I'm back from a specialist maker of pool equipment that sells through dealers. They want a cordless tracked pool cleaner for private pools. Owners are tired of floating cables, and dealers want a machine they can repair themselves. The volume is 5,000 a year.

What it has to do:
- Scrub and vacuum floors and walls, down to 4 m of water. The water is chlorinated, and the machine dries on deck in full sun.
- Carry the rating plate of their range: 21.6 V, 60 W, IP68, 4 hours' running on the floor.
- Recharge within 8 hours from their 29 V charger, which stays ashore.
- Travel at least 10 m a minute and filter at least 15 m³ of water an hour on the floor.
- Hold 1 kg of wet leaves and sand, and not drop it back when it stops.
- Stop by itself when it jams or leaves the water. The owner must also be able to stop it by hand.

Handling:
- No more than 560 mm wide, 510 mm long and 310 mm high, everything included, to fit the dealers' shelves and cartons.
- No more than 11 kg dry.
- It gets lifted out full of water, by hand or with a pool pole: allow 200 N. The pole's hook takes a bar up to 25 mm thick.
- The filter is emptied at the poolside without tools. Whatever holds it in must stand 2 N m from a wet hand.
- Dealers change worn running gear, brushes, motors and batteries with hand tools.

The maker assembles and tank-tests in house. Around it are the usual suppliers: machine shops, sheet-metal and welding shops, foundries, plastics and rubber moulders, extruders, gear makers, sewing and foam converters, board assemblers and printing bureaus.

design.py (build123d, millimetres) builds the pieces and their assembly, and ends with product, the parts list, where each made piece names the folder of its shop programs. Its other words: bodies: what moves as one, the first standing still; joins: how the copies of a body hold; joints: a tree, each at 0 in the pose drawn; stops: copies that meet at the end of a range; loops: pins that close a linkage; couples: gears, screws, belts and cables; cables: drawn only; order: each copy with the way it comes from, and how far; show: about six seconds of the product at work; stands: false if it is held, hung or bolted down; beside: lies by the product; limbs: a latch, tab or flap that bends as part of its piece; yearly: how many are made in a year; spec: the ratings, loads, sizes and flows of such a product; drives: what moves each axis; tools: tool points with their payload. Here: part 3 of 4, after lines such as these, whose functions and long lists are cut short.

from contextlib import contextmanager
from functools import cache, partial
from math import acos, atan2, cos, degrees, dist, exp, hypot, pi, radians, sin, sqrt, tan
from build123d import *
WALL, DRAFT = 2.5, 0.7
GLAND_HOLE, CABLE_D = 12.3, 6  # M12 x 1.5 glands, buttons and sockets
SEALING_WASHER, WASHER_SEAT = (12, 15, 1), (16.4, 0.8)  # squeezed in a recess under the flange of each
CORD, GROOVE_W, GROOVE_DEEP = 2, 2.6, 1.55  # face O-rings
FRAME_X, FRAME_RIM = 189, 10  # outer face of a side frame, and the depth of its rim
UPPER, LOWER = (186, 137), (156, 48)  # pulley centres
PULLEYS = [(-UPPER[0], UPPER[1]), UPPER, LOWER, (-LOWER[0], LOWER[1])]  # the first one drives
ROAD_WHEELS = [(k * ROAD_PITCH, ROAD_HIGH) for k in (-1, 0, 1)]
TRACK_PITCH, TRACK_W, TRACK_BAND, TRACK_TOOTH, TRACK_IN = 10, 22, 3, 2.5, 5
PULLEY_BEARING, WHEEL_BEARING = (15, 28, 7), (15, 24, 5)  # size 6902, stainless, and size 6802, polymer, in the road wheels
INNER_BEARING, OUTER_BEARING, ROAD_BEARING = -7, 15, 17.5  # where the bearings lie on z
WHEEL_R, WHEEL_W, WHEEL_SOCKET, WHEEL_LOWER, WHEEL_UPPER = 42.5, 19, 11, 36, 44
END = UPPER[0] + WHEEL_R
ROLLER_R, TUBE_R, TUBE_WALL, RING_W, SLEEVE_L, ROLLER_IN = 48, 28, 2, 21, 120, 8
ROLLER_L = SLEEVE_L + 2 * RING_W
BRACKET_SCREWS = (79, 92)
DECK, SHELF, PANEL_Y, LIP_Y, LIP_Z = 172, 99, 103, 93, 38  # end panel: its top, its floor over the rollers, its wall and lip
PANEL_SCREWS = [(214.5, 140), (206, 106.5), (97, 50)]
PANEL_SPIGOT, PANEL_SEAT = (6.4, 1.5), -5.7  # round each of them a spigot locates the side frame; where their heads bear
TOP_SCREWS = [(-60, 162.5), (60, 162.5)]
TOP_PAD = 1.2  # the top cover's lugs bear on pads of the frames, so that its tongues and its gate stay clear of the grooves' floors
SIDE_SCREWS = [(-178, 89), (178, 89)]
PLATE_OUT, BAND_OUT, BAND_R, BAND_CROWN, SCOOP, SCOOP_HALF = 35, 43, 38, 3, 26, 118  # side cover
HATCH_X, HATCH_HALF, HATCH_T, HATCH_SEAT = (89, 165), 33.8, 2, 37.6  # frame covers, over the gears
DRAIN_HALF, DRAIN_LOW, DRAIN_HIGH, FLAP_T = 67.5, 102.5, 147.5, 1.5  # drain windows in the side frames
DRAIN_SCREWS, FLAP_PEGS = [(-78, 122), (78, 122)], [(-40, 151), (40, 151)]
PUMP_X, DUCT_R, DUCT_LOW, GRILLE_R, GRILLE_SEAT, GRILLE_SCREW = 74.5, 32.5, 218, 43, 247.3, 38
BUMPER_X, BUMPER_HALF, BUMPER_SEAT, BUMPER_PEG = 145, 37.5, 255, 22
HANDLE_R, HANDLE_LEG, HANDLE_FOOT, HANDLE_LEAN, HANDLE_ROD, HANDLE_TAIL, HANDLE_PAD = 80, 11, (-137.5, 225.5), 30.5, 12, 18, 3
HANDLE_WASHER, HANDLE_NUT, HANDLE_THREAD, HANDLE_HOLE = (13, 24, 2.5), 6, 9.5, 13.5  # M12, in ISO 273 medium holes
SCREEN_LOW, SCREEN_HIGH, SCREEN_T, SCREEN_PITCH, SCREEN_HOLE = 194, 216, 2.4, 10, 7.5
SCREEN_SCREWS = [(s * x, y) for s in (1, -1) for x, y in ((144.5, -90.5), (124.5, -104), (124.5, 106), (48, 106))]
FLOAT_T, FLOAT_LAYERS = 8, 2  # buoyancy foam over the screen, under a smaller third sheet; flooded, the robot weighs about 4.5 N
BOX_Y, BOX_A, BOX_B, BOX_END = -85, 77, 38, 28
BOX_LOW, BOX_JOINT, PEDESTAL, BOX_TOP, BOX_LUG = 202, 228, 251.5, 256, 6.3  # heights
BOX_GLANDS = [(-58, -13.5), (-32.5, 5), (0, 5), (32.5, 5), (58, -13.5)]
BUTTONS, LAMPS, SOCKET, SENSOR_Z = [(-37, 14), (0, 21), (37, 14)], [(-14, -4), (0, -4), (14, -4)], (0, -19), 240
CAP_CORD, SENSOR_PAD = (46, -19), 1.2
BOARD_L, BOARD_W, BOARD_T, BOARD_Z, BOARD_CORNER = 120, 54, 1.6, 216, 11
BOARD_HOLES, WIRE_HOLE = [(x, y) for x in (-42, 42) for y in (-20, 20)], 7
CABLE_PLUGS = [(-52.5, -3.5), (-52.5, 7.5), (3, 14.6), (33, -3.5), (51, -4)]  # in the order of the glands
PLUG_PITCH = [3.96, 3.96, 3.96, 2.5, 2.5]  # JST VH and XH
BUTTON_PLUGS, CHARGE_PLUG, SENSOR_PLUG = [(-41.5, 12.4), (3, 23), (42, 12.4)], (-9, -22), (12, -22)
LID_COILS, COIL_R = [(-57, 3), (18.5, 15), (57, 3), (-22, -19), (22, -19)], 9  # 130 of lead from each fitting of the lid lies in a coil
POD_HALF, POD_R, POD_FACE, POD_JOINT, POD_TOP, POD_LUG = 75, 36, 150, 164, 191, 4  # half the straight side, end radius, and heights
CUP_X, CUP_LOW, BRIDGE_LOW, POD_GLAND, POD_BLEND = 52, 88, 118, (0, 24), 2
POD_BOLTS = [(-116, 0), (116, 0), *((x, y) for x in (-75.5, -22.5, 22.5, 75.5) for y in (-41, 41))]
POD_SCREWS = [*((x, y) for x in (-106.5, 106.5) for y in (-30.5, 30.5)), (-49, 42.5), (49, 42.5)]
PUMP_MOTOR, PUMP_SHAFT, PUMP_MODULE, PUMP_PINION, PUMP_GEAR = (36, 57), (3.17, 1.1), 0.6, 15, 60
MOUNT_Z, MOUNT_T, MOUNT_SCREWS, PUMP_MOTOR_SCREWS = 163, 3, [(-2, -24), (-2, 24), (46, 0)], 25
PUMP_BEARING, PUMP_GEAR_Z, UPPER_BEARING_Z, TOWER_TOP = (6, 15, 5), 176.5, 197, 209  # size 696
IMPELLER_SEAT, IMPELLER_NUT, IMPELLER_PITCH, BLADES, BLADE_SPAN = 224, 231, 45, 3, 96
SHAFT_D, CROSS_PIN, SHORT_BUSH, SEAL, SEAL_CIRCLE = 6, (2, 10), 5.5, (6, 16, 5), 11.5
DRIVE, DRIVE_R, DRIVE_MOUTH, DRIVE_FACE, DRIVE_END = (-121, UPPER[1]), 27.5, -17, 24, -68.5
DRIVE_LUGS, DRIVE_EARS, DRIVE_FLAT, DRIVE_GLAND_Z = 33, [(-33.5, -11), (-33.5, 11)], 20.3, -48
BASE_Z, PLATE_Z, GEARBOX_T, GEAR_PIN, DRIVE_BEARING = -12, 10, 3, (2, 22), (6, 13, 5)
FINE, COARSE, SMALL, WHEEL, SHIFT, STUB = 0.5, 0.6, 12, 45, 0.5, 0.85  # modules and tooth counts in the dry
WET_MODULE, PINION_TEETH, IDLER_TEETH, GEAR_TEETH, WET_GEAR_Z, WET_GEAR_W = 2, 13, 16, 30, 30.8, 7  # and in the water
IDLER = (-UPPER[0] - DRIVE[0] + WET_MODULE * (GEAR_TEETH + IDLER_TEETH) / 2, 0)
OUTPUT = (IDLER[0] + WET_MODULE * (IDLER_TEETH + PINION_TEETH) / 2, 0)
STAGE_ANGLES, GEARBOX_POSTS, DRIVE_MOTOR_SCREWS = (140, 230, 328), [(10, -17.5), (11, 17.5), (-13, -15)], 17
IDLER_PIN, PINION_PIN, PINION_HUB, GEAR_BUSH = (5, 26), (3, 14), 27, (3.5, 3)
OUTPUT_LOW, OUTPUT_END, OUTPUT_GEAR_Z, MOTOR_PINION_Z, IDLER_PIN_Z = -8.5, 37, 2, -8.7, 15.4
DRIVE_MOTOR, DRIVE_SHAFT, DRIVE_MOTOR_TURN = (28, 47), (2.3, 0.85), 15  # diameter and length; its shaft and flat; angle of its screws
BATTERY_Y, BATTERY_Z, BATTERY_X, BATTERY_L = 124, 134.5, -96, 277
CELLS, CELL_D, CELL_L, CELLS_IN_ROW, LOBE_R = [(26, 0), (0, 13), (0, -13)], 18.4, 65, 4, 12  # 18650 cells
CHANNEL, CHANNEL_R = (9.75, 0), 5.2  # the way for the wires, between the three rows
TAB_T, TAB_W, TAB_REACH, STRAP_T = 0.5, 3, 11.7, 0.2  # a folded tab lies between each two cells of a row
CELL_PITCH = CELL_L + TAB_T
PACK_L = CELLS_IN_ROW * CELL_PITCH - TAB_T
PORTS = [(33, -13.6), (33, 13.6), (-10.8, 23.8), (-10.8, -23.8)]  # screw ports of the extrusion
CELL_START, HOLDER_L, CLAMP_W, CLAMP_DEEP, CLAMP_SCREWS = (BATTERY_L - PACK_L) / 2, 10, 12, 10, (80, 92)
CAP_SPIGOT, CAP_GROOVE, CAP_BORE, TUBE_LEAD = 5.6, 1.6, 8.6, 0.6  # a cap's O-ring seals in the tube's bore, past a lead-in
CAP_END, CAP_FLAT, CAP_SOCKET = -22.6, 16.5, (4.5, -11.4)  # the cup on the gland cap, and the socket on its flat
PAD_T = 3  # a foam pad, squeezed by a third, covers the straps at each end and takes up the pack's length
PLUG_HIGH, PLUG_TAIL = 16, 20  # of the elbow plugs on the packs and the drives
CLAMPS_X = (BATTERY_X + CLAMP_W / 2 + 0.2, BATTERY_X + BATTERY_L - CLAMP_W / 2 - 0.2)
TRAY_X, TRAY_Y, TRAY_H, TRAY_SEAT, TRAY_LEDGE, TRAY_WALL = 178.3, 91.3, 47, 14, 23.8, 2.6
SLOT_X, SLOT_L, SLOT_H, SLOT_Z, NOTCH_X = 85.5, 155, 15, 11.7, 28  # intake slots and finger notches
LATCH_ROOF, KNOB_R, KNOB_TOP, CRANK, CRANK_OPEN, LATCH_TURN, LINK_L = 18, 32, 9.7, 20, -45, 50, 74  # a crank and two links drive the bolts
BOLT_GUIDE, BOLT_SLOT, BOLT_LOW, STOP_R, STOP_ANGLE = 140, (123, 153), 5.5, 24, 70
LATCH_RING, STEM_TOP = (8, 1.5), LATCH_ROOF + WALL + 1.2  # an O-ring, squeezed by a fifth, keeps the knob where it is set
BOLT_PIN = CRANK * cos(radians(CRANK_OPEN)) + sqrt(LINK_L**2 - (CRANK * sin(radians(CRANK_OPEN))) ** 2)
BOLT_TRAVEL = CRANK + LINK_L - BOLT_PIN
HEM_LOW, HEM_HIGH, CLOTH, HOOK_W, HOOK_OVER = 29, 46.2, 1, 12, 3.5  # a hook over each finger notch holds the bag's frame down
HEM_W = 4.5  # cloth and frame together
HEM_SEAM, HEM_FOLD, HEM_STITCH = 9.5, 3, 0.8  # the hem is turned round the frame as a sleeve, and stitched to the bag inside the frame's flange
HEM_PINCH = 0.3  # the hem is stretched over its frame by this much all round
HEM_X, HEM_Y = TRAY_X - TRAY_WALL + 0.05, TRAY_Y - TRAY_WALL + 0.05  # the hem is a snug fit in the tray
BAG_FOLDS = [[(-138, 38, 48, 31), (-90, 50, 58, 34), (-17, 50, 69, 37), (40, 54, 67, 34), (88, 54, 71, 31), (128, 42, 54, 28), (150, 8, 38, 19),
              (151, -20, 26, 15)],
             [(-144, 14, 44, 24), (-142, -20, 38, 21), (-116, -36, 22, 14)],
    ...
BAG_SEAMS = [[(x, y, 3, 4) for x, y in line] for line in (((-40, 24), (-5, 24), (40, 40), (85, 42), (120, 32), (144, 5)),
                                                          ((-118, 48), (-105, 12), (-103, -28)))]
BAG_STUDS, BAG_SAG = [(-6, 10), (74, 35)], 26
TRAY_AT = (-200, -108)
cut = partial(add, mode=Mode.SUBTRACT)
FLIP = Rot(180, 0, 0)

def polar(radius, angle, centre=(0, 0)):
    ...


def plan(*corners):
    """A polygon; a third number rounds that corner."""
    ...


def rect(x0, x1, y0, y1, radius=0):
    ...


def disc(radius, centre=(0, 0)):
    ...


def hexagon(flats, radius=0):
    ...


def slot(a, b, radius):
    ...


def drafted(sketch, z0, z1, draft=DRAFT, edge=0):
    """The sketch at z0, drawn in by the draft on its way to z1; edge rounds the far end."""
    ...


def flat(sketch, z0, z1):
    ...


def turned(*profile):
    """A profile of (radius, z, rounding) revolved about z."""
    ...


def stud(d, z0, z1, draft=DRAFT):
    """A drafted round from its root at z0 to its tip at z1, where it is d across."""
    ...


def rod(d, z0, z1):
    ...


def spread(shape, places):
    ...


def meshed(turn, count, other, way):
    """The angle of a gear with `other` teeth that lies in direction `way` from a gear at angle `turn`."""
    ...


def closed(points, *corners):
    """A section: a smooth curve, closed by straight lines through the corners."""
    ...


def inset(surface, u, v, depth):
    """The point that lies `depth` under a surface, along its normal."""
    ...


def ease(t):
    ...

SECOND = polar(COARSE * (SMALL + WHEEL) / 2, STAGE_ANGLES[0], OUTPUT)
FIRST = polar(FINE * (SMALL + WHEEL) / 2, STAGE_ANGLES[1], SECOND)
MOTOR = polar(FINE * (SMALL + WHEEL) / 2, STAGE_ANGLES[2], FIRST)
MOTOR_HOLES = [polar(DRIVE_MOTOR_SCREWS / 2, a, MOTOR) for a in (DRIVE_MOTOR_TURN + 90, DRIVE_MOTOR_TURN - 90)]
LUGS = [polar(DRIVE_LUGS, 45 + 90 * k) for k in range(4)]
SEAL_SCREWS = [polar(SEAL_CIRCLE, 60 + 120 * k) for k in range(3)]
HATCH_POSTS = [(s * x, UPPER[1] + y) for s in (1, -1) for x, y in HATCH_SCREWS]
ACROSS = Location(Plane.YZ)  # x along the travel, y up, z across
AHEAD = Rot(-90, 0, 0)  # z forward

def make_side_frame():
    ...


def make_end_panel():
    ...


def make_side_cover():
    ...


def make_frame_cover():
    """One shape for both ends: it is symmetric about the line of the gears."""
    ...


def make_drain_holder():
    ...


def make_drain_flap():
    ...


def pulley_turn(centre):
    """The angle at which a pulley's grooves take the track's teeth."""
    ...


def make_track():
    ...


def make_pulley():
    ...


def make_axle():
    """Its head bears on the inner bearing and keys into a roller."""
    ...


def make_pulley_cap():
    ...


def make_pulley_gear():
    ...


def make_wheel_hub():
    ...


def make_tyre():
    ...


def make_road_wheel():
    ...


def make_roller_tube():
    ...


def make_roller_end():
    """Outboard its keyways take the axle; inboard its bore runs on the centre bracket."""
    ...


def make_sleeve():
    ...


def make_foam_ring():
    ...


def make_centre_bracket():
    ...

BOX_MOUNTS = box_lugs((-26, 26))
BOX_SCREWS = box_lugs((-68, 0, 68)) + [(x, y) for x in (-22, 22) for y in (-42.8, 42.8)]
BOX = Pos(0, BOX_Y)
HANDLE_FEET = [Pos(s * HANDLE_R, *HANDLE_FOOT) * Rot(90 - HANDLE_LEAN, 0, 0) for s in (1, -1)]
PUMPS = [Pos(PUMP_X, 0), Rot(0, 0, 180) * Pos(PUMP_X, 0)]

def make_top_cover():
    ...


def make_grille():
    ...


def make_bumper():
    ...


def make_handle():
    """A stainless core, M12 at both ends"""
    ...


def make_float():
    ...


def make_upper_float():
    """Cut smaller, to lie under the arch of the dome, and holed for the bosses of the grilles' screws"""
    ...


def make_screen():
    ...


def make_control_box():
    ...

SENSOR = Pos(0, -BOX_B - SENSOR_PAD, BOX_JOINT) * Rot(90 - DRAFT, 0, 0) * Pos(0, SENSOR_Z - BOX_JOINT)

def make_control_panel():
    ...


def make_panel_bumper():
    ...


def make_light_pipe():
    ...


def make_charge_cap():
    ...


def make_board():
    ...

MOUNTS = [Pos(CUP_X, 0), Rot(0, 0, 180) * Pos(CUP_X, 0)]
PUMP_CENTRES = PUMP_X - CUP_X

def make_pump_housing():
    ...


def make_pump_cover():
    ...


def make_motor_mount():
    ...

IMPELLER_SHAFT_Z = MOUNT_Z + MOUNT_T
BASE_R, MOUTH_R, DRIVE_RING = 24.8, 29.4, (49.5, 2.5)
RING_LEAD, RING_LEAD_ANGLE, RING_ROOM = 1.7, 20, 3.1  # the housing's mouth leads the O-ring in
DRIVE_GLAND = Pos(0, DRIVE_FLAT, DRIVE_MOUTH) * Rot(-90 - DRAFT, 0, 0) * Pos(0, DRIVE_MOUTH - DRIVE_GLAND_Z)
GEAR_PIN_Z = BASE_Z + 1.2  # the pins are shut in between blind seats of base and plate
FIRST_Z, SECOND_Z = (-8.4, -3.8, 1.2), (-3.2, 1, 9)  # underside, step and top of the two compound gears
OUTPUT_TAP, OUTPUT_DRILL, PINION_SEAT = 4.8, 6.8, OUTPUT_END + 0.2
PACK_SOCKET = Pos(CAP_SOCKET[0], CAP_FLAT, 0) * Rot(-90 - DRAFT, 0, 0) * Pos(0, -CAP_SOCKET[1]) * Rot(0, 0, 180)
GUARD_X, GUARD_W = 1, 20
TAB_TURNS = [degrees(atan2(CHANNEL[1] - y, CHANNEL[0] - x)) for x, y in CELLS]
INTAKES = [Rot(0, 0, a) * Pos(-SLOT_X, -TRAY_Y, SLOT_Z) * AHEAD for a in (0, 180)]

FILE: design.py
def make_latch_bolt():
    """About its pin; the tip has a lead-in for the side frame's rim."""
    tip = TRAY_X - BOLT_PIN
    with BuildPart() as bolt:
        add(drafted(plan((-7, -8, 7), (tip, -8), (tip, 8), (-7, 8, 7)), 0, 4))
        chamfer(bolt.edges().group_by(Axis.Z)[0].sort_by(Axis.X)[-1], 1.2)
        add(stud(4, 4, LATCH_ROOF - BOLT_LOW - 0.5))
        cut([drafted(slot(*((x - BOLT_PIN, 0) for x in BOLT_SLOT), 3.6), 4, 0), stud(2.2, 0, 2.5)])
    return bolt.part


def hem(inside):
    return rect(inside - HEM_X, HEM_X - inside, inside - HEM_Y, HEM_Y - inside, max(8 - inside, 1))


def make_bag_frame():
    low, top = HEM_LOW + CLOTH, HEM_HIGH - CLOTH
    with BuildPart() as frame:
        add(drafted(hem(CLOTH - HEM_PINCH), low, top))
        cut([drafted(hem(HEM_W), low, top - 3), flat(hem(CLOTH + 8), top - 3, top)])
    return frame.part


def fold(line, x, y):
    """The height of a rounded fold of cloth at x, y."""
    def beside(a, b):
        t = min(max(((x - a[0]) * (b[0] - a[0]) + (y - a[1]) * (b[1] - a[1])) / dist(a[:2], b[:2]) ** 2, 0), 1)
        px, py, high, wide = (u + t * (v - u) for u, v in zip(a, b))
        return high * exp(-((hypot(x - px, y - py) / wide) ** 2.8))

    return max(beside(a, b) for a, b in zip(line, line[1:]))


def bag_point(x, y):
    """The slack bag's outer face. It sags where the pump's motor cups come down on it."""
    high = sum(fold(line, x, y) ** 6 for line in BAG_FOLDS) ** (1 / 6)
    gathers = 1.8 * sin(x / 5.5 - y / 7 + 1.5 * sin(x / 31)) * ease((52 - y) / 25)
    high += (gathers - sum(fold(line, x, y) for line in BAG_SEAMS)) * ease(high / 25)
    high -= (1 - ease((hypot((abs(x) - CUP_X) * 0.9, y + 4) - 26) / 24)) * (high - high / (1 + (high / BAG_SAG) ** 4) ** 0.25)
    edge = HEM_Y - 1 - (HEM_W + 1.5) * ease((30 - abs(x - (NOTCH_X if y < 0 else -NOTCH_X))) / 22)  # flat under the hooks
    return Vector(x, y, HEM_HIGH + high * ease((HEM_X - 1 - abs(x)) / 16) * ease((edge - abs(y)) / (14 + y / 12)))

def bag_body(depth):
    """What the cloth's outside encloses, or what lies `depth` under it."""
    def section(x):
        points = [inset(bag_point, x, y, depth) for y in range(-90, 91, 3)]
        return closed([Vector(x, p.Y, p.Z) if abs(p.Y) > HEM_Y else p for p in points], Vector(x, points[-1].Y, HEM_LOW - 4),
                      Vector(x, points[0].Y, HEM_LOW - 4))

    return Solid.make_loft([section(x) for x in range(-176, 177, 4)]) & flat(hem(depth), HEM_LOW, 160)


def within_seam(inside, radius=0):
    x, y = HEM_X - HEM_SEAM - inside, HEM_Y - HEM_SEAM - inside
    return flat(rect(-x, x, -y, y, radius), HEM_LOW, 160)


def bag_hem():
    """The hem runs under the frame and, folded double, up its inside to the seam, where the stitches draw it to the bag."""
    def folded(side):
        seam = side.edges().filter_by(GeomType.BSPLINE)[0]
        count = round(seam.length / 3)
        points = seam.positions([k / count for k in range(count + 1)])
        ply = Face(closed(points, *(Vector(p.X, p.Y, HEM_LOW) for p in (points[-1], points[0]))))
        crown = ((0, CLOTH), (CLOTH, 0), (HEM_FOLD - CLOTH, 0), (HEM_FOLD, CLOTH))
        return loft([Pos(side.normal_at() * -across - (0, 0, drop)) * ply for across, drop in crown], ruled=True, mode=Mode.PRIVATE)

    room = Pos(0, 0, -HEM_STITCH) * bag_body(CLOTH) & within_seam(0)
    sides = [face for face in room.faces().filter_by(GeomType.PLANE) if abs(face.normal_at().Z) < 0.5]
    under = flat(hem(CLOTH), HEM_LOW, HEM_LOW + CLOTH) - within_seam(HEM_FOLD)
    return under + [folded(side) & within_seam(0, HEM_FOLD) for side in sides]


def make_bag():
    sleeve = bag_hem()
    sleeve -= Pos(0, 0, -CLOTH) * sleeve & (within_seam(CLOTH, HEM_FOLD - CLOTH) - within_seam(HEM_FOLD - CLOTH, CLOTH))
    with BuildPart() as bag:
        skins = [face for depth in (0, CLOTH) for face in bag_body(depth).faces().sort_by(Axis.Z)[1:]]
        add(Solid(Shell([*skins, Pos(0, 0, HEM_LOW) * (hem(0) - hem(CLOTH)).face()])).fuse(sleeve, glue=True))
    return bag.part


# Bought parts

def recess(d, top, deep):
    return [Rot(0, 0, a) * drafted(rect(-d * 0.27, d * 0.27, -d * 0.06, d * 0.06), top, top - deep, 0) for a in (0, 90)]


def make_tapping_screw(d, length):
    head, high = 1.9 * d, 0.83 * d
    with BuildPart() as screw:
        add(turned((0, -length), (0.1 * d, -length), (d / 2, 0.8 * d - length), (d / 2, 0), (head / 2, 0), (head / 2, 0.55 * high),
                   (0.34 * head, high), (0, high)))
        cut(recess(head, high, 0.55 * high))
    return screw.part


def make_pan_screw(length):
    with BuildPart() as screw:
        add(turned((0, -length), (1.15, -length), (1.5, 0.35 - length), (1.5, 0), (2.8, 0), (2.8, 1.1), (1.6, 2.4), (0, 2.4)))
        cut(recess(5.6, 2.4, 1.4))
    return screw.part


def make_countersunk_screw(length):
    with BuildPart() as screw:
        add(turned((0, -length), (1.2, -length), (1.5, 0.3 - length), (1.5, -1.86), (3.36, 0), (0, 0)))
        cut(flat(hexagon(2), -1.2, 0))
    return screw.part


def make_nut(d, flats, high, collar=0):
    with BuildPart() as nut:
        extrude(hexagon(flats), high)
        if collar:
            add(rod(0.94 * flats, high, high + collar))
        cut(rod(d, 0, high + collar))
    return nut.part


def make_washer(bore, outside, high):
    with BuildPart() as washer:
        add(turned((bore / 2, 0), (outside / 2, 0), (outside / 2, high), (bore / 2, high)))
    return washer.part


def make_dowel(d, length):
    with BuildPart() as dowel:
        add(turned((0, 0), (0.4 * d, 0), (d / 2, 0.1 * d), (d / 2, length - 0.1 * d), (0.4 * d, length), (0, length)))
    return dowel.part


def make_gear_bush():
    return make_washer(GEAR_PIN[0] + 0.04, GEAR_BUSH[0] + 0.03, GEAR_BUSH[1])


def make_inner_ring(bore, outside, width):
    return make_washer(bore, bore + 0.32 * (outside - bore), width)


def make_outer_ring(bore, outside, width):
    race, shield, r = (bore + 0.32 * (outside - bore)) / 2 + 0.05, outside / 2 - 0.16 * (outside - bore), outside / 2
    with BuildPart() as ring:
        add(turned((race, 0.3), (shield, 0.3), (shield, 0), (r, 0), (r, width), (shield, width), (shield, width - 0.3), (race, width - 0.3)))
    return ring.part


def make_lip_seal():
    bore, outside, width = SEAL
    with BuildPart() as seal:
        add(turned((bore / 2, 1), (bore / 2 + 1.2, 0), (outside / 2, 0), (outside / 2, width), (outside / 2 - 1.4, width), (outside / 2 - 1.4, 1.4),
                   (bore / 2 + 1.8, 1.6), (bore / 2 + 1.6, width - 0.8), (bore / 2, width - 1.4)))
    return seal.part


def make_o_ring(outline, cord):
    line = outline.outer_wire()
    with BuildPart() as ring:
        sweep(Plane(line @ 0, z_dir=line % 0) * disc(cord / 2), line)
    return ring.part


def washer_seat():
    return make_washer(SEALING_WASHER[0], *WASHER_SEAT)


def make_gland():
    with BuildPart() as gland:
        add([turned((0, -8), (6, -8), (6, 0), (12, 0), (12, 1.2), (11.4, 1.8), (0, 1.8)), flat(hexagon(17), 1.8, 6.5),
             turned((0, 6.5), (7, 6.5), (5.5, 7.5), (0, 7.5))])
        cut([rod(CABLE_D + 0.2, -8, 8), washer_seat()])
    return gland.part


SOCKET_NOSE = (2, 9.5)  # from and to; on a drive it passes under the top cover as the side frame goes on


def make_cable_socket():
    """M12 x 1.5 through the wall; in front, M12 x 1 and a keyway for the plug."""
    low, high = SOCKET_NOSE
    with BuildPart() as socket:
        add([turned((0, -8), (6, -8), (6, 0), (8.7, 0), (8.7, low), (6, low), (6, high - 0.5), (5.5, high), (0, high)), *spread(rod(1.6, -11, -8), [(-2, 0), (2, 0)])])
        cut([washer_seat(), rod(8.2, low + 1, high), flat(rect(0, 5, -0.9, 0.9), low + 1, high)])
    return socket.part


def make_cable_plug():
    """An elbow, moulded on its cable, with a key and a coupling ring."""
    low, high = SOCKET_NOSE
    with BuildPart() as plug:
        add(turned((6, low + 1), (7.5, low + 1), (7.5, high + 1), (6, high + 1.5), (6, PLUG_HIGH + 5.5, 3), (0, PLUG_HIGH + 5.5), (0, low + 1.5), (3.5, low + 1.5),
                   (4, low + 2), (4, high), (6, high)))
        add([flat(rect(0, 4.8, -0.75, 0.75), low + 2, high), Pos(0, 0, PLUG_HIGH) * Rot(0, 90, 0) * stud(CABLE_D + 1.6, 0, PLUG_TAIL, 2)])
    return plug.part


def make_button():
    with BuildPart() as button:
        add(turned((0, -14), (4.5, -14), (4.5, -9), (6, -9), (6, 0), (11.5, 0), (11.5, 1), (9.5, 1.6), (9, 1.2), (5, 2.6), (0, 2.9)))
        add(spread(flat(rect(-0.3, 0.3, -1.2, 1.2), -18, -14), [(-2.5, 0), (2.5, 0)]))
        cut(washer_seat())
    return button.part


def make_charge_socket():
    with BuildPart() as socket:
        add(turned((0, -11), (6, -11), (6, 0), (9, 0), (9, 9), (8.4, 9.6), (5, 9.6), (5, 2), (0, 2)))
        add(spread(rod(1.6, -15, 8), [(-2.2, 0), (2.2, 0)]))
        cut(washer_seat())
    return socket.part


def make_water_sensor():
    """Its face shuts the window in the top cover from behind."""
    face = 8.9
    with BuildPart() as sensor:
        add([flat(rect(-11, 11, -6.6, 6.6, 2), 0, face), flat(rect(-13.5, 13.5, -8.4, 8.4, 2), face - 2, face), rod(17.6, 0, 2), rod(12, -8, 0)])
        add(spread(turned((0, face), (3.6, face), (3.6, face + 0.3), (2, face + 0.7), (0, face + 0.7)), [(-5.5, 0), (5.5, 0)]))
        cut(washer_seat())
    return sensor.part


def motor_case(d, length, collar, shaft, holes):
    """About its mounting face, with two M3 holes in it and two tags behind."""
    with BuildPart() as case:
        add(turned((0, -length - 3), (5, -length - 3), (5, -length), (d / 2, -length, 1), (d / 2, 0, 1.5), (collar[0] / 2, 0), (collar[0] / 2, collar[1]),
                   (0, collar[1])))
        add(spread(flat(rect(-0.25, 0.25, -1.4, 1.4), -length - 4.5, -length), [(-0.36 * d, 0), (0.36 * d, 0)]))
        cut([rod(shaft + 0.06, -length - 2, collar[1]), *spread(rod(3, -5, 0), [(0, -holes / 2), (0, holes / 2)])])
    return case.part


def motor_rotor(length, shaft, flat_at, flat_from, tip):
    with BuildPart() as rotor:
        add(rod(shaft, -length - 1.9, tip))
        cut(flat(rect(flat_at, shaft, -shaft, shaft), flat_from, tip))
    return rotor.part


def make_drive_motor():
    return motor_case(*DRIVE_MOTOR, (10, 1.5), DRIVE_SHAFT[0], DRIVE_MOTOR_SCREWS)


def make_drive_rotor():
    return motor_rotor(DRIVE_MOTOR[1], *DRIVE_SHAFT, 3, 8.2)


def make_pump_motor():
    return motor_case(*PUMP_MOTOR, (13, 3), PUMP_SHAFT[0], PUMP_MOTOR_SCREWS)


def make_pump_rotor():
    return motor_rotor(PUMP_MOTOR[1], *PUMP_SHAFT, 10, 20.5)


def make_cell():
    r = CELL_D / 2
    with BuildPart() as cell:
        add(turned((0, 0), (r - 0.4, 0), (r, 0.5), (r, CELL_L - 1.7), (r - 0.4, CELL_L - 1.2), (3.3, CELL_L - 1.2), (3.3, CELL_L), (0, CELL_L)))
    return cell.part


def make_cell_strap():
    with BuildPart() as strap:
        extrude(rect(-4, dist(*CELLS[:2]) + 4, -4, 4, 1), STRAP_T)
    return strap.part


def make_cell_tab():
    """A strip that is welded to two cells side by side, then folded between them; its tail takes a wire."""
    with BuildPart() as tab:
        extrude(rect(-4, 4, -4, 4, 1), TAB_T)
        extrude(rect(0, TAB_REACH, -TAB_W / 2, TAB_W / 2), STRAP_T)
    return tab.part


def make_guard_board():
    with BuildPart() as board:
        add([flat(rect(-GUARD_W / 2, GUARD_W / 2, -0.8, 0.8), 0.1, CELL_PITCH - 0.1), flat(rect(-8, 8, -2, 2), 1.2, CELL_PITCH - 1.2)])
    return board.part


def make_bag_stud():
    with BuildPart() as stud_:
        add(turned((1.5, 0), (5, 0), (5, 1), (3.6, 2.2), (1.5, 2.2)))
    return stud_.part


# Where each copy sits, what it moves with, and the order in which it goes in

ROBOT = Pos(0, 0, END) * Rot(-90, 0, 0)
HALVES = [ROBOT, ROBOT * Rot(0, 0, 180)]
SIDES = {name: half * Pos(FRAME_X, 0) * ACROSS for name, half in zip(("right", "left"), HALVES)}
TRAY, ARCH = Pos(*TRAY_AT), ROBOT * Pos(0, *HANDLE_FOOT) * Rot(90 - HANDLE_LEAN, 0, 0)
UP, DOWN = (0, 0, 1), (0, 0, -1)
TRACK_PEAK = 3.6  # N m, at the bridge's current limit
PLACES, BODIES, JOINS, JOINTS, COUPLES, LOOPS, DRIVES, CABLES, GROUPS, STEPS = {}, {"hull": []}, [], [], [], [], [], [], [], [[]]


def point(place, *at):
    return [round(v, 3) for v in (place * Pos(*at or (0, 0))).position]


def way(place, along=UP):
    return [round(v, 5) for v in (place * Pos(*along)).position - place.position]


def copy(name, place, body="hull"):
    PLACES.setdefault(name, []).append(place)
    BODIES.setdefault(body, []).append(f"{name}-{len(PLACES[name])}")
    return BODIES[body][-1]


def put(copies, place, travel, come=UP):
    STEPS[-1].append({"put": copies, "from": way(place, come), "travel": travel})


def fit(name, place, travel=30, come=UP, body="hull", **joins):
    """A copy at that place, which comes from the direction `come` of its own axes."""
    label = copy(name, place, body)
    put([label], place, travel, come)
    JOINS.extend([label, other, kind] for kind, other in joins.items())
    return label


def fit_all(name, places, travel=30, come=UP, body="hull"):
    labels = [copy(name, place, body) for place in places]
    put(labels, places[0], travel, come)
    return labels


def screws(size, base, holes, z, turn=Pos(), body="hull"):
    return fit_all(f"Screw {size}", [base * Pos(x, y, z) * turn for x, y in holes], float(size.split("x")[1]) + 12, body=body)


@contextmanager
def group(name):
    STEPS.append([])
    yield
    GROUPS.append({"group": name, "steps": STEPS.pop()})


def bearing(size, place, come, inner_body, outer_body="hull"):
    rings = [copy(f"Inner ring {size}", place, inner_body), copy(f"Outer ring {size}", place, outer_body)]
    put(rings, place, 30, come)
    return rings


def panel_fitting(name, place, wall=WALL):
    """A gland, button or socket on its sealing washer, with its lock nut behind the wall."""
    fit("Sealing washer", place * Pos(0, 0, (WASHER_SEAT[1] - SEALING_WASHER[2]) / 2), 10)
    fit(name, place)
    fit("Lock nut", place * Pos(0, 0, -wall) * FLIP, 12)


def hinge(name, place, on="hull", **more):
    JOINTS.append({"name": name, "type": "hinge", "on": on, "moves": name, "at": point(place), "axis": way(place), **more})


def gears(follower, driver):
    """Each is (joint, copy, teeth)."""
    COUPLES.append({"follows": follower[0], "drive": driver[0], "ratio": -driver[2] / follower[2], "between": [follower[1], driver[1]]})


def cable(d, finish, place, *points):
    line = [Vector(point(place, *p)) for p in points]
    chords = [(b - a).normalized() for a, b in zip(line, line[1:])]
    ways = [chords[0], *((a + b).normalized() for a, b in zip(chords, chords[1:])), chords[-1]]
    CABLES.append({"d": d, "finish": finish, "through": [["hull", list(p), [round(v, 4) for v in w]] for p, w in zip(line, ways)]})


def shaft_seal(place, housing):
    """The place lies on the housing's outer face."""
    fit("Lip seal", place * Pos(0, 0, -SEAL[2]), 35, press=housing)
    fit("Seal cover", place, 35)
    screws("2.9x9.5", place, SEAL_SCREWS, WALL)


def pinned(place, pin, z):
    """Across the axis, in the slot of a gear whose face lies at z."""
    return place * Pos(-pin[1] / 2, 0, z + pin[0] / 2 + 0.05) * Rot(0, 90, 0)


def geared_shaft(name, gear, place, gear_z, body):
    shaft = fit(name, place, body=body)
    fit("Cross pin", pinned(place, CROSS_PIN, gear_z), 15, body=body, press=shaft)
    wheel = fit(gear, place * Pos(0, 0, gear_z), 70, body=body)
    fit("Short bush", place * Pos(0, 0, gear_z - SHORT_BUSH), 15, DOWN, body)
    return wheel


def bushed_gear(name, axis, levels, body):
    with group(body):
        gear = fit(name, axis * Pos(0, 0, levels[0]), body=body)
        for z, come in ((levels[0], DOWN), (levels[2] - GEAR_BUSH[1], UP)):
            fit("Gear bush", axis * Pos(0, 0, z), 10, come, body, press=gear)
    put([f"@{body}"], axis, 30)
    return gear


def drive_unit(side, unit, pulley_gear):
    """Motor, then three times 12:45 of hardened sintered steel in the dry, and 13:16:30 of acetal in the water. The gearbox is greased; all M3 screws take thread locker."""
    motor, first, second, output, idler = (f"{side} {n}" for n in ("motor", "first gear", "second gear", "output", "idler"))
    idler_turn = meshed(pulley_turn(PULLEYS[0]), GEAR_TEETH, IDLER_TEETH, 0)
    output_turn = meshed(idler_turn, IDLER_TEETH, PINION_TEETH, 0)
    second_turn = meshed(output_turn, WHEEL, SMALL, STAGE_ANGLES[0])
    first_turn = meshed(second_turn, WHEEL, SMALL, STAGE_ANGLES[1])
    motor_turn = meshed(first_turn, WHEEL, SMALL, STAGE_ANGLES[2])
    axes = {idler: (IDLER, idler_turn), output: (OUTPUT, output_turn), second: (SECOND, second_turn), first: (FIRST, first_turn), motor: (MOTOR, motor_turn)}
    on = {name: unit * Pos(*centre) * Rot(0, 0, turn) for name, (centre, turn) in axes.items()}
    with group(output):
        output_gear = geared_shaft("Output shaft", "Output gear", on[output] * Pos(0, 0, OUTPUT_LOW), OUTPUT_GEAR_Z - OUTPUT_LOW, output)
    with group(f"{side} gearbox plate"):
        plate = fit("Gearbox plate", unit)
        upper = bearing(686, on[output] * Pos(0, 0, PLATE_Z), DOWN, output)
    with group(f"{side} gearbox"):
        base = fit("Gearbox base", unit)
        lower = bearing(686, on[output] * Pos(0, 0, OUTPUT_LOW), UP, output)
        for centre in (FIRST, SECOND):
            fit("Gear pin", unit * Pos(*centre, GEAR_PIN_Z))
        case = unit * Pos(*MOTOR, BASE_Z) * Rot(0, 0, DRIVE_MOTOR_TURN)
        unit_motor = [copy("Drive motor", case), copy("Drive rotor", on[motor] * Pos(0, 0, BASE_Z), motor)]
        put(unit_motor, unit, 20, DOWN)
        fit_all("Countersunk screw", [unit * Pos(*hole, BASE_Z + GEARBOX_T) for hole in MOTOR_HOLES])
        pinion = fit("Motor pinion", on[motor] * Pos(0, 0, MOTOR_PINION_Z), body=motor, glue=unit_motor[1])
        first_gear, second_gear = bushed_gear("First gear", on[first], FIRST_Z, first), bushed_gear("Second gear", on[second], SECOND_Z, second)
        put([f"@{output}"], unit, 30)
        put([f"@{side} gearbox plate"], unit, 35)
        screws("2.9x9.5", unit, GEARBOX_POSTS, PLATE_Z + GEARBOX_T)
    with group(f"{side} drive cover"):
        fit("Drive cover", unit)
        panel_fitting("Drive socket", unit * DRIVE_GLAND)
        fit("Drive O-ring", unit * Pos(0, 0, DRIVE_MOUTH + RING_LEAD + DRIVE_RING[1] / 2), 15)  # with silicone grease
    with group(f"{side} drive"):
        housing = fit("Drive housing", unit)
        put([f"@{side} gearbox"], unit, 60, DOWN)
        put([f"@{side} drive cover"], unit, 60, DOWN)
        screws("2.9x9.5", unit, LUGS, DRIVE_MOUTH - WALL, FLIP)
        shaft_seal(unit * Pos(*OUTPUT, DRIVE_FACE), housing)
        fit("Idler pin", unit * Pos(*IDLER, IDLER_PIN_Z), press=housing)
        fit("Pinion pin", pinned(on[output], PINION_PIN, PINION_HUB), 12, DOWN, output)
        drive_pinion = fit("Drive pinion", on[output] * Pos(0, 0, PINION_HUB), body=output)
        fit("Wide washer", on[output] * Pos(0, 0, PINION_SEAT), body=output)
        screws("M3x5", on[output], [(0, 0)], PINION_SEAT + 0.8, body=output)
    JOINS.extend([[lower[1], base, "press"], [upper[1], plate, "press"]])
    idler_gear = copy("Idler", on[idler] * Pos(0, 0, WET_GEAR_Z), idler)
    for name, place in on.items():
        hinge(name, place)
    gears((idler, idler_gear, IDLER_TEETH), (f"{side} track", pulley_gear, GEAR_TEETH))
    gears((output, drive_pinion, PINION_TEETH), (idler, idler_gear, IDLER_TEETH))
    gears((second, second_gear, SMALL), (output, output_gear, WHEEL))
    gears((first, first_gear, SMALL), (second, second_gear, WHEEL))
    gears((motor, pinion, SMALL), (first, first_gear, WHEEL))
    DRIVES.append({"joint": f"{side} track", "by": unit_motor, "rated": 1.7, "peak": TRACK_PEAK, "speed": 343})  # 18.6 mN m and 7000 rpm through 121.7:1, at 75 %
    for s, colour in ((1, "red"), (-1, "black")):
        tag = polar(s * 0.36 * DRIVE_MOTOR[0], DRIVE_MOTOR_TURN, MOTOR)
        cable(1.4, f"{colour} plastic", unit, (s * 2, 10, DRIVE_GLAND_Z), (s * 5, 9.2, DRIVE_GLAND_Z - 4), (s * 7, 8.6, DRIVE_GLAND_Z - 10),
              (tag[0], tag[1] + 7, -62), (*tag, -62))
    return idler_gear


def pulley_bodies(side):
    """Each pulley's body and place; the first is the driven axis of its side."""
    names = ("track", "upper pulley", "leading roller", "trailing roller")
    return [(f"{side} {name}", SIDES[side] * Pos(*centre) * Rot(0, 0, pulley_turn(centre))) for name, centre in zip(names, PULLEYS)]


def side_frame(side):
    place, outer_bearings = SIDES[side], []
    with group(f"{side} frame"):
        frame = fit("Side frame", place)
        for body, axis in pulley_bodies(side):
            pair = [bearing(6902, axis * Pos(0, 0, z), come, body) for z, come in ((INNER_BEARING, DOWN), (OUTER_BEARING, UP))]
            fit("Axle", axis, 45, DOWN, body, press=pair[0][0])
            JOINS.extend([rings[1], frame, "press"] for rings in pair)
            outer_bearings.append(pair[1][0])
            hinge(body, axis)
        fit("Drain flap", place * Pos(0, 0, -WALL - FLAP_T), come=DOWN)
        fit("Drain holder", place, come=DOWN)
        screws("3.5x13", place, DRAIN_SCREWS, -WALL - FLAP_T - 2, FLIP)
        put([f"@{side} drive"], place, 60, DOWN)
        screws("3.5x13", place * Pos(*DRIVE), DRIVE_EARS, -FRAME_RIM - 3, FLIP)
    put([f"@{side} frame"], place, 90)
    screws("3.5x16", place, [(s * x, y) for s in (1, -1) for x, y in PANEL_SCREWS], PANEL_SEAT)
    screws("3.5x9.5", place, TOP_SCREWS, -TOP_PAD)
    return [(body, fit("Pulley", axis, body=body, press=ring)) for (body, axis), ring in zip(pulley_bodies(side), outer_bearings)]


def running_gear(side):
    place, pulleys = SIDES[side], pulley_bodies(side)
    caps = [copy("Pulley gear" if k < 2 else "Pulley cap", axis, body) for k, (body, axis) in enumerate(pulleys)]
    idler = drive_unit(side, place * Pos(*DRIVE), caps[0])
    wheels = side_frame(side)
    for k, centre in enumerate(ROAD_WHEELS):
        body, axis = f"{side} road wheel {k + 1}", place * Pos(*centre)
        with group(body):
            wheels.append((body, fit("Road wheel", axis, body=body)))
            JOINS.append([bearing(6802, axis * Pos(0, 0, ROAD_BEARING), UP, "hull", body)[1], wheels[-1][1], "press"])
        put([f"@{body}"], place, 40)
        hinge(body, axis)
    track = copy("Track", place * Pos(0, 0, TRACK_IN))
    STEPS[-1].append({"put": [track], "in_place": "wound"})  # an endless belt, stretched over the wheels
    COUPLES.extend({"follows": body, "drive": wheels[0][0], "between": [wheel, wheels[0][1]], "belt": track} for body, wheel in wheels[1:])
    put(caps, place, 30)
    put([idler], place, 30)
    fit("Side cover", place, 65)
    screws("3.5x13", place, ROAD_WHEELS, ROAD_BEARING + WHEEL_BEARING[2] + WALL)
    screws("3.5x13", place, SIDE_SCREWS, PLATE_OUT - 4)
    fit_all("Frame cover", [place * Pos(0, UPPER[1]) * Rot(0, 0, a) for a in (0, 180)])
    screws("3.5x13", place, HATCH_POSTS, HATCH_SEAT + 2.2)
    for k, (body, axis) in enumerate(pulleys):
        back = WHEEL_UPPER if k < 2 else WHEEL_LOWER
        with group(f"{body} wheel"):
            fit("Tyre", axis * Pos(0, 0, back), body=body, overmould=fit("Wheel hub", axis * Pos(0, 0, back), body=body))
        put([f"@{body} wheel"], place, 30)
        screws("4.2x45", axis, [(0, 0)], back + WHEEL_SOCKET + WALL, body=body)


def roller(body, axis):
    inner = axis * Pos(0, 0, ROLLER_IN - FRAME_X)
    with group(body):
        tube = fit("Roller tube", inner, body=body)
        fit("Sleeve", inner * Pos(0, 0, RING_W), ROLLER_L, body=body, press=tube)
        for end in (inner, inner * Pos(0, 0, ROLLER_L) * FLIP):
            fit("Foam ring", end, come=DOWN, body=body, press=tube)
            fit("Roller end", end, come=DOWN, body=body, glue=tube)
    put([f"@{body}"], axis, 30)


def battery(name, tube):
    """Six in series, twice: each back row with one half of the front row, plus in the middle. Every joint has a wire to the protection board."""
    joints = [CELL_START + k * CELL_PITCH - TAB_T for k in range(1, CELLS_IN_ROW)]
    straps = {2: CELL_START - STRAP_T, 1: CELL_START + PACK_L}

    def welded_row(r):
        row, line = [], tube * Pos(*CELLS[r])
        with group(f"{name} row {r + 1}"):
            for k in range(CELLS_IN_ROW):
                tab = [fit("Cell tab", line * Pos(0, 0, joints[k - 1]) * Rot(0, 0, TAB_TURNS[r]), 20, weld=row[-1])] if k else []
                turn = FLIP if (k > 1, False, True)[r] else Pos()
                row.append(copy("Cell", line * Pos(0, 0, CELL_START + k * CELL_PITCH + CELL_L / 2) * turn * Pos(0, 0, -CELL_L / 2)))
                put(row[-1:], tube, 20)
                JOINS.extend([label, row[-1], "weld"] for label in tab)
        return row

    def holder(k, come):
        z = min(max(k * CELL_PITCH - TAB_T / 2, HOLDER_L / 2), PACK_L - HOLDER_L / 2)
        label = fit("Cell holder", tube * Pos(0, 0, CELL_START + z), 80, come)
        JOINS.extend([cell, label, "glue"] for row in rows for cell in row[max(k - 1, 0):k + 1])
        return label

    rows, guard = [welded_row(r) for r in range(len(CELLS))], joints[0] + TAB_T / 2
    with group(f"{name} pack"):
        fit("Guard board", tube * Pos(GUARD_X, 0, guard), come=DOWN, glue=holder(2, UP))
        for r in range(len(CELLS)):
            put([f"@{name} row {r + 1}"], tube, BATTERY_L)
        for come, places, r, end in ((DOWN, (1, 0), 2, 0), (UP, (3, 4), 1, -1)):
            for k in places:
                holder(k, come)
            heading = degrees(atan2(-CELLS[r][1], CELLS[0][0]))
            strap = fit("Cell strap", tube * Pos(*CELLS[r], straps[r]) * Rot(0, 0, heading), come=come)
            JOINS.extend([strap, row[end], "weld"] for row in (rows[0], rows[r]))
    ends = [tube, tube * Pos(0, 0, BATTERY_L) * FLIP]
    for end, cap in zip(ends, ("Gland cap", "Battery cap")):
        with group(f"{name} {cap.lower()}"):
            fit(cap, end)
            STEPS[-1].append({"put": [copy("Battery O-ring", end * Pos(0, 0, CAP_GROOVE + GROOVE_W / 2))], "from": way(end), "travel": 10})
            if end is tube:
                panel_fitting("Pack socket", tube * PACK_SOCKET)
    with group(name):
        fit("Battery tube", tube)
        put([f"@{name} pack"], tube, BATTERY_L)
        for end, x, cap in zip(ends, CLAMPS_X, ("gland cap", "battery cap")):
            fit("Battery mount", tube * Pos(0, 0, x - BATTERY_X), come=DOWN if x < 0 else UP)
            fit("Cell pad", end * Pos(0, 0, (CAP_SPIGOT + CELL_START - STRAP_T - PAD_T) / 2), come=DOWN)
            put([f"@{name} {cap}"], end, 30, DOWN)
            screws("2.9x13", end, PORTS, -WALL, FLIP)

    def wire(d, colour, start, lane):
        """From a tab or strap, along the channel, to the nearer end of the protection board."""
        lane = (CHANNEL[0] + lane[0], lane[1])
        way_ = 1 if start[2] < guard + CELL_PITCH / 2 else -1
        board = guard + CELL_PITCH / 2 - way_ * (CELL_PITCH / 2 - 3)
        if abs(board - start[2]) < 10:
            cable(d, f"{colour} plastic", tube, start, (*lane, start[2] + way_ * 5), (CHANNEL[0], lane[1] / 3, start[2] + way_ * 14))
        else:
            cable(d, f"{colour} plastic", tube, start, (*lane, start[2] + way_ * 7), (*lane, board - way_ * 8), (CHANNEL[0], lane[1] / 3, board))

    tails = [polar(TAB_REACH - 1, turn, cell) for cell, turn in zip(CELLS, TAB_TURNS)]
    for k, z in enumerate(joints):  # the taps; the one in the middle of the front row is the common plus
        for r, tail in enumerate(tails):
            wire(*((1.6, "red") if (r, k) == (0, 1) else (0.8, "white")), (*tail, z), polar(4, TAB_TURNS[r] + 180 + 22 * (k - 1)))
    for r, s in ((1, 1), (2, -1)):  # at each end, the tap on the strap and the minus of one string
        wire(0.8, "white", (13, s * 5, straps[r]), (2.4, s * 3.2))
        wire(1.4, "black", (*polar(CELL_D / 2 - 3, TAB_TURNS[r], CELLS[r]), straps[3 - r]), (-1.8, s * 1.2))
    for s, colour in ((1, "red"), (-1, "black")):  # from the socket, through the pad, to the protection board
        x, z = CAP_SOCKET[0] + 2 * s, CAP_SOCKET[1]
        cable(1.6, f"{colour} plastic", tube, (x, CAP_FLAT - 10, z), (x + 1, 1.5, z + 2), (CHANNEL[0] + s, 0, 1), (CHANNEL[0] + s, 0, guard - 10), (CHANNEL[0] + s, 0, guard + 3))


def pack_place(half):
    return half * ACROSS * Pos(BATTERY_Y, BATTERY_Z, BATTERY_X)


def end_panel(name, half):
    battery(f"{name} battery", pack_place(half))
    with group(f"{name} panel"):
        fit("End panel", half)
        fit("Centre bracket", half * ACROSS, 80, (0, -1, 0))
        screws("3.5x13", half * AHEAD, [(0, -z) for z in BRACKET_SCREWS], PANEL_Y - WALL, FLIP)
        put([f"@{name} battery"], half, 80, (0, -1, 0))
        screws("3.5x19", half * AHEAD, [(x, -z) for x in CLAMPS_X for z in CLAMP_SCREWS], PANEL_Y - WALL - CLAMP_DEEP, FLIP)


def pump(name, mount, housing):
    motor, shaft_axis = f"{name} motor", mount * Pos(PUMP_CENTRES, 0)
    rotor_axis = mount * Rot(0, 0, meshed(0, PUMP_GEAR, PUMP_PINION, 180))
    upper = bearing(696, shaft_axis * Pos(0, 0, UPPER_BEARING_Z), DOWN, name)
    with group(f"{name} shaft"):
        gear = geared_shaft("Impeller shaft", "Pump gear", shaft_axis * Pos(0, 0, IMPELLER_SHAFT_Z), PUMP_GEAR_Z - IMPELLER_SHAFT_Z, name)
        fit("Long bush", shaft_axis * Pos(0, 0, PUMP_GEAR_Z + 6), 70, body=name)
    with group(motor):
        plate = fit("Motor mount", mount * Pos(0, 0, MOUNT_Z))
        lower = bearing(696, shaft_axis * Pos(0, 0, IMPELLER_SHAFT_Z), UP, name)
        unit_motor = [copy("Pump motor", mount * Pos(0, 0, MOUNT_Z)), copy("Pump rotor", rotor_axis * Pos(0, 0, MOUNT_Z), motor)]
        put(unit_motor, mount, 30, DOWN)
        screws("M3x6", mount, [(0, s * PUMP_MOTOR_SCREWS / 2) for s in (1, -1)], MOUNT_Z + MOUNT_T)
        pinion = fit("Pump pinion", rotor_axis * Pos(0, 0, PUMP_GEAR_Z - 0.5), body=motor, glue=unit_motor[1])
        put([f"@{name} shaft"], mount, 30)
    put([f"@{motor}"], mount, 85, DOWN)
    screws("3.5x13", mount, MOUNT_SCREWS, MOUNT_Z, FLIP)
    shaft_seal(shaft_axis * Pos(0, 0, TOWER_TOP), housing)
    fit("Impeller", shaft_axis * Pos(0, 0, IMPELLER_SEAT), body=name)
    fit("Washer M4", shaft_axis * Pos(0, 0, IMPELLER_NUT), body=name)
    fit("Lock nut M4", shaft_axis * Pos(0, 0, IMPELLER_NUT + 0.8), body=name)
    JOINS.extend([[upper[1], housing, "press"], [lower[1], plate, "press"]])
    hinge(name, shaft_axis * Pos(0, 0, PUMP_GEAR_Z))
    hinge(motor, rotor_axis * Pos(0, 0, MOUNT_Z))
    gears((motor, pinion, PUMP_PINION), (name, gear, PUMP_GEAR))
    DRIVES.append({"joint": name, "by": unit_motor, "rated": 0.09, "peak": 0.25, "speed": 14400})  # through 4:1: 24 mN m without a break, 45 mN m and 9600 rpm in spurts

def pump_pod():
    with group("pump cover"):
        fit("Pump cover", ROBOT)
        panel_fitting("Gland", ROBOT * Pos(*POD_GLAND, POD_FACE) * FLIP)
        fit("Pod O-ring", ROBOT * Pos(0, 0, POD_JOINT - GROOVE_DEEP / 2))
    with group("pump pod"):
        housing = fit("Pump housing", ROBOT)
        for side, mount in zip(SIDES, MOUNTS):
            pump(f"{side} pump", ROBOT * mount, housing)
        put(["@pump cover"], ROBOT, 80, DOWN)
        fit_all("Lock nut M3", [ROBOT * Pos(*p, POD_JOINT - 3.6) * FLIP for p in POD_BOLTS])
        screws("M3x12", ROBOT, POD_BOLTS, POD_JOINT + POD_LUG)
    with group("screen"):
        fit("Screen", ROBOT)
        put(["@pump pod"], ROBOT, 90, DOWN)
        screws("3.5x19", ROBOT, POD_SCREWS, POD_JOINT - 3, FLIP)
    tags = MOUNT_Z - PUMP_MOTOR[1] - 3
    for s in (1, -1):
        for k, colour in ((-1, "red"), (1, "black")):
            near = CUP_X - PUMP_MOTOR[0] / 2 - 2.5
            cable(1.6, f"{colour} plastic", ROBOT, (s, POD_GLAND[1] + k, 158), (s * 5, 17 + k, 164), (s * 14, 4 + 2 * k, 158), (s * (near - 2), 2 * k, 135),
                  (s * near, 2 * k, tags + 4),
                  *([(s * (near + 6), 7, tags - 4), (s * CUP_X, 9, tags - 5)] if k > 0 else []), (s * (CUP_X + k * 0.36 * PUMP_MOTOR[0]), 0, tags - 1))


def control_box():
    """The five cables come through the glands with bare contacts, which then click into their keyed housings; no pack is on them yet."""
    box = ROBOT * BOX
    with group("control panel"):
        panel = fit("Control panel", box)
        panel_fitting("Water sensor", box * SENSOR, WALL + SENSOR_PAD - 0.75)
        for name, holes in (("Button", BUTTONS), ("Charge socket", [SOCKET])):
            for hole in holes:
                panel_fitting(name, box * Pos(*hole, BOX_TOP))
        for lamp in LAMPS:
            fit("Light pipe", box * Pos(*lamp, BOX_TOP), 45, glue=panel)
    with group("control box"):
        fit("Control box", box)
        for hole in BOX_GLANDS:
            panel_fitting("Gland", box * Pos(*hole, BOX_LOW) * FLIP)
        fit("Board", box * Pos(0, 0, BOARD_Z))
        screws("2.9x9.5", box, BOARD_HOLES, BOARD_Z + BOARD_T)
        fit("Box O-ring", box * Pos(0, 0, BOX_JOINT - GROOVE_DEEP / 2))
        put(["@control panel"], box, 30)
        screws("2.9x13", box, BOX_SCREWS, BOX_JOINT - 4, FLIP)
    board = BOARD_Z + BOARD_T
    terminals = [*((*button, BOX_TOP - 17.5) for button in BUTTONS), (*SOCKET, BOX_TOP - 14.5), (0, 7 - BOX_B, SENSOR_Z)]
    for (x, y, z), (px, py), coil in zip(terminals, (*BUTTON_PLUGS, CHARGE_PLUG, SENSOR_PLUG), LID_COILS):  # long enough to plug in with the lid beside the box
        start = degrees(atan2(y - coil[1], x - coil[0])) + 70
        for s, colour in ((-1, "red plastic"), (1, "black plastic")):
            slack = [(*polar(COIL_R + 0.7 * s, start + 60 * k, coil), BOX_TOP - 9 - 0.5 * k) for k in range(12)]
            cable(1.2, colour, box, (x + 2.2 * s, y, z), ((2 * x + coil[0]) / 3, (2 * y + coil[1]) / 3 + 0.7 * s, z - 2), *slack, (px + s, py, board + 11), (px + s, py, board))
    for k, ((x, y), (px, py)) in enumerate(zip(BOX_GLANDS, CABLE_PLUGS)):  # each cable's cores, up through the board and into their plug
        for s, colour in ((-2, "red"), (0, "black"), (2, "blue")) if k == 2 else ((-1, "red"), (1, "black")):
            over = ((x + px) / 2 + 1.4 * s, (y + py) / 2, board + 21)
            cable(1.6, f"{colour} plastic", box, (x + 0.85 * s, y, BOARD_Z - 4), (x + 0.85 * s, y, board + 15), over,
                  (px + PLUG_PITCH[k] * s / 2, py, board + 15), (px + PLUG_PITCH[k] * s / 2, py, board))


def top():
    pump_pod()
    control_box()
    feet = [ROBOT * foot for foot in HANDLE_FEET]
    with group("handle"):
        core = fit("Handle", ARCH)
        STEPS[-1].append({"put": [copy("Grip", ARCH)], "along": core})
        fit_all("Thin nut M12", [foot * Pos(0, 0, HANDLE_WASHER[2]) for foot in feet], come=DOWN)
        fit_all("Washer M12", feet, come=DOWN)
    cover = fit("Top cover", ROBOT)
    put(["@handle"], ARCH, 30)
    fit_all("Washer M12", [foot * Pos(0, 0, -HANDLE_PAD) * FLIP for foot in feet], 15)
    fit_all("Lock nut M12", [foot * Pos(0, 0, -HANDLE_PAD - HANDLE_WASHER[2]) * FLIP for foot in feet], 15)
    for turn in PUMPS:
        fit("Grille", ROBOT * turn * Pos(0, 0, GRILLE_SEAT))
        screws("2.9x9.5", ROBOT * turn, [(GRILLE_SCREW, 0)], GRILLE_SEAT + 1.8)
    for s in (1, -1):
        fit("Bumper", ROBOT * Pos(s * BUMPER_X, 0, BUMPER_SEAT), snap=cover)
    put(["@control box"], ROBOT, 120, DOWN)
    screws("3.5x16", ROBOT * BOX, BOX_MOUNTS, BOX_JOINT - 4, FLIP)
    fit("Panel bumper", ROBOT * BOX * Pos(0, 0, PEDESTAL), glue=cover)
    fit("Upper float", ROBOT * Pos(0, 0, SCREEN_HIGH + SCREEN_T + FLOAT_LAYERS * FLOAT_T), 80, DOWN, press=cover)
    for layer in reversed(range(FLOAT_LAYERS)):
        fit("Float", ROBOT * Pos(0, 0, SCREEN_HIGH + SCREEN_T + layer * FLOAT_T), 80, DOWN, press=cover)
    put(["@screen"], ROBOT, 100, DOWN)
    screws("3.5x9.5", ROBOT, SCREEN_SCREWS, SCREEN_HIGH, FLIP)
    socket = ROBOT * BOX * Pos(*SOCKET, BOX_TOP)
    fit("Charge cap", socket, body="charge cap")
    JOINTS.append({"name": "charge cap", "type": "slide", "on": "hull", "moves": "charge cap", "at": point(socket), "axis": way(socket), "range": [0, 20],
                   "loose": True})


def filter_tray():
    tray = fit("Tray", TRAY, body="tray")
    for intake in INTAKES:
        valve = fit("Duckbill", TRAY * intake, 45, DOWN, "tray", snap=tray)
        fit("Valve frame", TRAY * intake, 20, DOWN, "tray", press=valve)
    crank = polar(CRANK, CRANK_OPEN)
    halves = list(zip(SIDES, (TRAY * Rot(0, 0, 180), TRAY)))
    hinge("latch", TRAY * Pos(0, 0, KNOB_TOP), "tray", range=[0, LATCH_TURN], holds_by=["Latch O-ring-1", tray])
    with group("latch"):
        fit("Latch knob", TRAY, body="latch")
        for side, half in halves:
            link = half * Pos(*crank, KNOB_TOP + 0.2) * Rot(0, 0, degrees(atan2(-crank[1], BOLT_PIN - crank[0])))
            fit("Latch link", link, body=f"{side} link")
            hinge(f"{side} link", link, "latch")
    put(["@latch"], TRAY, 30, DOWN)
    fit("Latch O-ring", TRAY * Pos(0, 0, (LATCH_ROOF + WALL + STEM_TOP) / 2), 50, body="latch")
    fit("Wide washer", TRAY * Pos(0, 0, STEM_TOP), 50, body="latch")
    screws("3.5x9.5", TRAY, [(0, 0)], STEM_TOP + 0.8, body="latch")
    for side, half in halves:
        pin = half * Pos(BOLT_PIN, 0, BOLT_LOW)
        fit("Latch bolt", pin, come=DOWN, body=f"{side} bolt")
        fit("Wide washer", half * Pos(BOLT_GUIDE, 0, BOLT_LOW - 0.2) * FLIP, body="tray")
        screws("3.5x13", half, [(BOLT_GUIDE, 0)], BOLT_LOW - 1, FLIP, "tray")
        JOINTS.append({"name": f"{side} bolt", "type": "slide", "on": "tray", "moves": f"{side} bolt", "at": point(pin), "axis": way(pin, (1, 0, 0)),
                       "range": [0, BOLT_TRAVEL]})
        LOOPS.append({"between": [f"{side} link", f"{side} bolt"], "at": point(pin, 0, 0, 8), "axis": [0, 0, 1]})
    with group("bag"):
        frame = fit("Bag frame", TRAY, body="tray")  # the hem is sewn round it, and is pinched all round between frame and tray
        bag = fit("Bag", TRAY, 60, body="tray", sew=frame)
        for x, y in BAG_STUDS:
            fit("Bag stud", TRAY * Location(Plane(bag_point(x, y), z_dir=bag_point(x, y) - inset(bag_point, x, y, 1))), 8, body="tray", sew=bag)
    put(["@bag"], TRAY, 30)
    JOINS.extend([part, tray, "snap"] for part in (frame, bag))  # a thumb bends each long side of the framed hem in, past its hook


def harness():
    """The five cables from the control box, under the screen and down the corners of the cavity.

    The pod stays on its cable. The others end in plugs, which go on last, through the tray's opening; a pack's has pins and a drive's has sleeves.
    """
    def plug(name, place):
        moves = [way(place, (0, 0, 10)), way(place, (50, 0, 0)), way(ROBOT, (0, 0, -210))]
        STEPS[-1].append({"put": [copy(name, place)], "path": moves})
        return [point(ROBOT.inverse() * place, reach, 0, PLUG_HIGH) for reach in (PLUG_TAIL + 8, PLUG_TAIL - 2)]

    front, rear = (plug("Pack plug", pack_place(half) * PACK_SOCKET) for half in HALVES)
    right, left = (plug("Drive plug", side * Pos(*DRIVE) * DRIVE_GLAND) for side in SIDES.values())
    runs = [[(-61, -84, 177), (-72, -64, 184), (-95, -60, 190), (-120, -55, 190), (-135, -25, 190), (-135, 15, 190), (-133, 44, 182), (-123, 70, 172), *front],
            [(-22, -68, 180), (0, -59, 187), (31, -57, 190), (72, -58, 190), (95, -60, 189), (108, -66, 184), (108, -80, 174), *rear],
            [(-14, -75, 175), (-33, -61, 174), (-31, -48, 184), (-9, -46, 189), (22, -49, 186), (41, -51, 172), (37, -44, 147), (27, -26, 124), (17, -5, 112),
             (6, 15, 116), (*POD_GLAND, 136), (*POD_GLAND, 158)],
            [(19, -73, 173), (-10, -57, 166), (-36, -51, 174), (-58, -48, 186), (-95, -50, 190), (-116, -44, 190), (-125, -25, 190), (-125, 15, 190),
             (-128, 50, 189), (-137, 73, 180), *left],
            [(58, -84, 178), (61, -62, 180), (76, -51, 186), (95, -50, 190), (120, -47, 190), (135, -25, 190), (135, 15, 190), (139, 30, 189), (131, 39, 188), (123, 30, 188),
             (125, 15, 190), (124, -25, 181), (124, -48, 177), (133, -70, 175), *right]]
    for (x, y), run in zip(BOX_GLANDS, runs):
        cable(CABLE_D, "black rubber", ROBOT, (x, y + BOX_Y, BOARD_Z - 4), (x, y + BOX_Y, BOX_LOW - 8), *run)
    cord = [(16, 0.5), (16, 6), (24, 18), (36, 20), (CAP_CORD[0], 10), (CAP_CORD[0], 1), (CAP_CORD[0], -4.5)]  # of the charge cap
    cable(2, "black rubber", ROBOT * BOX * Pos(*SOCKET, BOX_TOP), *((x, 0, z) for x, z in cord))


top()
for end, half in zip(("front", "rear"), HALVES):
    end_panel(end, half)
    put([f"@{end} panel"], half, 100, (0, 1, 0))
for side in SIDES:
    for body, axis in pulley_bodies(side)[2:]:
        roller(body, axis)
for side in SIDES:
    running_gear(side)
harness()
filter_tray()

TRAY_TRAVEL = TRAY_SEAT + END - TRAY_AT[1]
JOINTS.insert(0, {"name": "tray", "type": "turn-slide", "on": "hull", "moves": "tray", "at": [TRAY_AT[0] / 2, TRAY_AT[1] - END / 2, END / 2],
                  "about": [0, 1, 1], "axis": [0, 1, 0],
                  "range": {"turn": [0, 180], "slide": [0, TRAY_TRAVEL]}, "loose": True, "after": {"tray.turn": 180}})


def placed(name, piece):
    return [place * piece for place in PLACES[name]]


if __name__ == "__main__":
    assembly = Compound(children=[
        *placed("Side frame", make_side_frame()),  # Side frame
        *placed("End panel", make_end_panel()),  # End panel
        *placed("Side cover", make_side_cover()),  # Side cover
        *placed("Frame cover", make_frame_cover()),  # Frame cover
        *placed("Drain holder", make_drain_holder()),  # Drain holder
        *placed("Drain flap", make_drain_flap()),  # Drain flap
        *placed("Track", make_track()),  # Track
        *placed("Pulley", make_pulley()),  # Pulley
        *placed("Axle", make_axle()),  # Axle
        *placed("Pulley cap", make_pulley_cap()),  # Pulley cap
        *placed("Pulley gear", make_pulley_gear()),  # Pulley gear
        *placed("Wheel hub", make_wheel_hub()),  # Wheel hub
        *placed("Tyre", make_tyre()),  # Tyre
        *placed("Road wheel", make_road_wheel()),  # Road wheel
        *placed("Roller tube", make_roller_tube()),  # Roller tube
        *placed("Roller end", make_roller_end()),  # Roller end
        *placed("Sleeve", make_sleeve()),  # Sleeve
        *placed("Foam ring", make_foam_ring()),  # Foam ring
        *placed("Centre bracket", make_centre_bracket()),  # Centre bracket
        *placed("Top cover", make_top_cover()),  # Top cover
        *placed("Grille", make_grille()),  # Grille
        *placed("Bumper", make_bumper()),  # Bumper
        *placed("Handle", make_handle()),  # Handle
        *placed("Float", make_float()),  # Float
        *placed("Upper float", make_upper_float()),  # Upper float
        *placed("Screen", make_screen()),  # Screen
        *placed("Control box", make_control_box()),  # Control box
        *placed("Control panel", make_control_panel()),  # Control panel
        *placed("Panel bumper", make_panel_bumper()),  # Panel bumper
        *placed("Light pipe", make_light_pipe()),  # Light pipe
        *placed("Charge cap", make_charge_cap()),  # Charge cap
        *placed("Board", make_board()),  # Board
        *placed("Pump housing", make_pump_housing()),  # Pump housing
        *placed("Pump cover", make_pump_cover()),  # Pump cover
        *placed("Motor mount", make_motor_mount()),  # Motor mount
